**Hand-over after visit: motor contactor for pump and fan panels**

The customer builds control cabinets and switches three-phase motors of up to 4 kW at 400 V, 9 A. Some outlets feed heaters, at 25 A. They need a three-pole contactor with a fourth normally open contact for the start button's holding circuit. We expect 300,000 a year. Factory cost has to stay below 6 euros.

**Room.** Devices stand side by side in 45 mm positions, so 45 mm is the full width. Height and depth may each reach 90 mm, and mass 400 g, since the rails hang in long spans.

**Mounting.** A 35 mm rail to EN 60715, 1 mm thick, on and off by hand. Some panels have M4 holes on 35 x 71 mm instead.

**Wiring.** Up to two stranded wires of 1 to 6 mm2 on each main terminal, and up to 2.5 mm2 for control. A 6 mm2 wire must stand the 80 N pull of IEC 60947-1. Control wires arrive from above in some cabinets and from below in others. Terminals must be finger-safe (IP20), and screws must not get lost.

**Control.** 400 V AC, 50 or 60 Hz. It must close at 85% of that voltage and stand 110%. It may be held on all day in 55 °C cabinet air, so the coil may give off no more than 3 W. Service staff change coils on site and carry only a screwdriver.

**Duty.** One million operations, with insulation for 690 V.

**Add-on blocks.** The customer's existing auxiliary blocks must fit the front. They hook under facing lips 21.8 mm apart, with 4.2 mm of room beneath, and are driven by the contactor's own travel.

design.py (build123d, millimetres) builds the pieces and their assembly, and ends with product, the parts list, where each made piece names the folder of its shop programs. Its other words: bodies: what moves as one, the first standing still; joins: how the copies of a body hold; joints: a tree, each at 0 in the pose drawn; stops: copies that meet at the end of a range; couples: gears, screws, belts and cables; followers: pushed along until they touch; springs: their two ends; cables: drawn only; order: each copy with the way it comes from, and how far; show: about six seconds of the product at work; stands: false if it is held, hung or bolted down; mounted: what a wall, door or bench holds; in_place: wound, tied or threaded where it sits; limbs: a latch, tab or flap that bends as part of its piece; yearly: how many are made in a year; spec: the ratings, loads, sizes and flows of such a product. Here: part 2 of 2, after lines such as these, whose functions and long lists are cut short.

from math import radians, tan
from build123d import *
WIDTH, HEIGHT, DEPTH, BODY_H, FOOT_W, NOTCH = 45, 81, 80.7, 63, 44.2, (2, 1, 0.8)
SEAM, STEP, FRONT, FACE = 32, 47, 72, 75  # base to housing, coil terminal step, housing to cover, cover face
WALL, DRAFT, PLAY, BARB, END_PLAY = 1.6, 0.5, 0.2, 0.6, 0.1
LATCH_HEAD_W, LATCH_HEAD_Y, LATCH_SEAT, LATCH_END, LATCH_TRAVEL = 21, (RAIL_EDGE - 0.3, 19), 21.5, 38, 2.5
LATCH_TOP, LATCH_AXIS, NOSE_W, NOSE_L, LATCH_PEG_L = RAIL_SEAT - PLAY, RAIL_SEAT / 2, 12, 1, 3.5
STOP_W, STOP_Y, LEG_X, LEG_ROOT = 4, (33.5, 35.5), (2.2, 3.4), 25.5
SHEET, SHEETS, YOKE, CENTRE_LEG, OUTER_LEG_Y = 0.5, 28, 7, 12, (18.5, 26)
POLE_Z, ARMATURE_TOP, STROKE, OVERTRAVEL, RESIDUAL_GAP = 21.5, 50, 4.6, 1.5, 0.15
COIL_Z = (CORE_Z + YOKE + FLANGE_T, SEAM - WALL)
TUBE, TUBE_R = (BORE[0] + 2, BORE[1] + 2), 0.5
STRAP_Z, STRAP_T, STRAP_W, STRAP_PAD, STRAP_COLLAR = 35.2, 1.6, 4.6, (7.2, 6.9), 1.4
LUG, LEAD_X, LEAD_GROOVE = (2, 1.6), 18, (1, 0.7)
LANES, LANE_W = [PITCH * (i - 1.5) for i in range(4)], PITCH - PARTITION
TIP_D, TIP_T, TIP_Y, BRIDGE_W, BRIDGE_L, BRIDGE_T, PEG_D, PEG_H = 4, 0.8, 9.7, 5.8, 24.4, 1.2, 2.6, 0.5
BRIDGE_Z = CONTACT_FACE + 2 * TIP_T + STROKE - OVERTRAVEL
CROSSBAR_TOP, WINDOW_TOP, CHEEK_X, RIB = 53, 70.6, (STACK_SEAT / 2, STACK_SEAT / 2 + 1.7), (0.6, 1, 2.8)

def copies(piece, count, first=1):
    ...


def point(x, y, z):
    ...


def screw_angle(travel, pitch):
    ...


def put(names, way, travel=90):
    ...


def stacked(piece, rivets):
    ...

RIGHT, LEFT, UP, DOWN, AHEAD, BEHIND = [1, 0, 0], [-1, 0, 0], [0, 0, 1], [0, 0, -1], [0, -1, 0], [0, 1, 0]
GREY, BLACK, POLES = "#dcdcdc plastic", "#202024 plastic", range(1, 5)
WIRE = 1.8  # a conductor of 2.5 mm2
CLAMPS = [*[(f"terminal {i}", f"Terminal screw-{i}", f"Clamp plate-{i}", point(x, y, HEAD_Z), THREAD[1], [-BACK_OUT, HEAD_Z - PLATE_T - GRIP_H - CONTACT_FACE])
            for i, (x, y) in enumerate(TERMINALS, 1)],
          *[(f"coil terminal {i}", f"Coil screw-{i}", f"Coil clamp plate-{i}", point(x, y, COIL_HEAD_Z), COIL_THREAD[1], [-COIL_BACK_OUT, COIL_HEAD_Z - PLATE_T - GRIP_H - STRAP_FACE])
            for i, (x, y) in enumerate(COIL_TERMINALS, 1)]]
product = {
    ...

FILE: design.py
    # Each clamp plate is only captive on its screw's neck, with no thread of its own
    "couples": [{"follows": f"{name} clamp", "drive": name, "ratio": pitch / 360, "between": [plate, screw]} for name, screw, plate, _, pitch, _ in CLAMPS],

    "springs": [
        {"copy": "Return spring-1", "from": ["frame", point(0, 0, SEAM)], "to": ["carrier", point(0, 0, ARMATURE_TOP - YOKE)]},
        {"copy": "Latch spring-1", "from": ["latch", point(0, -LATCH_SEAT, LATCH_AXIS)], "to": ["frame", point(0, -STOP_Y[0], LATCH_AXIS)]},
        *[{"copy": f"Contact spring-{i}", "from": [f"bridge {i}", point(x, 0, BRIDGE_Z + BRIDGE_T)], "to": ["carrier", point(x, 0, WINDOW_TOP)]} for i, x in zip(POLES, LANES)],
    ],
    # The winding's start, taped into its groove, and its finish; each is doubled, twisted and soldered on a lug
    "cables": [{"d": 0.4, "finish": "copper", "through": [*start, ["frame", point(x, 0, STRAP_Z), AHEAD]]} for x, start in (
        (-LEAD_X, [["frame", point(-TUBE[0] / 2 - 1, 0, COIL_Z[1] + PLAY), LEFT], ["frame", point(1 - LEAD_X, 0, COIL_Z[1] + PLAY), LEFT], ["frame", point(-LEAD_X, 0, SEAM), AHEAD]]),
        (LEAD_X, [["frame", point(LEAD_X, 0, COIL_Z[1]), AHEAD]]))],
    "order": [
        {"group": "core", "steps": [*stacked("Core lamination", copies("Stack rivet", 4)), put(copies("Shading ring", 2), AHEAD, 10)]},
        {"group": "armature", "steps": stacked("Armature lamination", copies("Stack rivet", 4, 5))},
        *[{"group": f"bridge {i}", "steps": [{"put": [f"Bridge-{i}"]}, put([f"Moving tip-{i}", f"Moving tip-{i + 4}"], BEHIND, 10)]} for i in POLES],
        *[{"group": f"contact {i}", "steps": [{"put": [f"Fixed contact-{i}"]}, put(f"Fixed tip-{i}", AHEAD, 10)]} for i in range(1, 9)],
        *[{"group": f"screw {i}", "steps": [{"put": [f"Terminal screw-{i}"]}, put(f"Clamp plate-{i}", BEHIND, 15)]} for i in range(1, 9)],
        *[{"group": f"coil screw {i}", "steps": [{"put": [f"Coil screw-{i}"]}, put(f"Coil clamp plate-{i}", BEHIND, 15)]} for i in POLES],
        {"group": "carrier", "steps": [
            {"put": ["Carrier-1"]},
            {"put": [f"@bridge {i}" for i in POLES], "path": [[0, -RIB[2] - 0.2, 0], [0, 0, 30]]},
            put(copies("Contact spring", 4), UP, 20),
            put("@armature", BEHIND, 20),
            put("Armature retainer-1", RIGHT, 35)]},
        {"group": "upper half", "steps": [
            {"put": ["Contact housing-1"]},
            put("@carrier", BEHIND, 60),
            put([f"@contact {i}" for i in POLES], UP, 35),
            put([f"@contact {i + 4}" for i in POLES], DOWN, 35),
            put([f"@screw {i}" for i in range(1, 9)], AHEAD, 25),
            put("Front cover-1", AHEAD, 30),
            put(copies("Tag", 2), AHEAD, 20)]},
        {"group": "coil", "steps": [
            {"put": ["Bobbin-1"]},
            put(copies("Coil strap", 2), AHEAD, 20),
            {"put": ["Winding-1"], "in_place": "wound"},
            {"put": ["Coil tape-1"], "in_place": "wound"},
            put([f"@coil screw {i}" for i in POLES], AHEAD, 20),
            put(copies("Coil shroud", 2), AHEAD, 25)]},
        {"group": "latch", "steps": [{"put": ["Rail latch-1"]}, put("Latch spring-1", BEHIND, 10)]},
        {"put": ["Base-1"]},
        {"put": ["@latch"], "path": [[0, 0, 22], [0, 15, 0]]},
        put("Rail insert-1", BEHIND, 15),
        put("Core cushion-1", AHEAD, 50),
        put("@core", AHEAD, 50),
        put("@coil", AHEAD, 50),
        put("Return spring-1", AHEAD, 30),
        put("@upper half", AHEAD, 30),
    ],
    "show": [
        {"move": {"release": LATCH_TRAVEL}, "seconds": 0.4}, {"move": {"release": 0}, "seconds": 0.3},
        {"move": {name: screw_angle(travel[1] - WIRE, pitch) for name, *_, pitch, travel in CLAMPS}, "seconds": 1.7},
        *2 * [{"move": {"close": STROKE}, "seconds": 0.4}, {"move": {"close": STROKE}, "seconds": 0.6}, {"move": {"close": 0}, "seconds": 0.4}, {"move": {"close": 0}, "seconds": 0.4}],
    ],
    "stands": False,
    "mounted": ["Base-1"],
    # Fuses and the overload relay sit in the cabinet; the case is all plastic and the terminals are IP20, so nothing is earthed
    "spec": {"size": [WIDTH, DEPTH, HEIGHT], "grams": 360, "volts": 400,
             "loads": [{"on": "Fixed contact-1", "newtons": 80, "way": UP}]},  # pull on a wire of 6 mm2, to IEC 60947-1
}
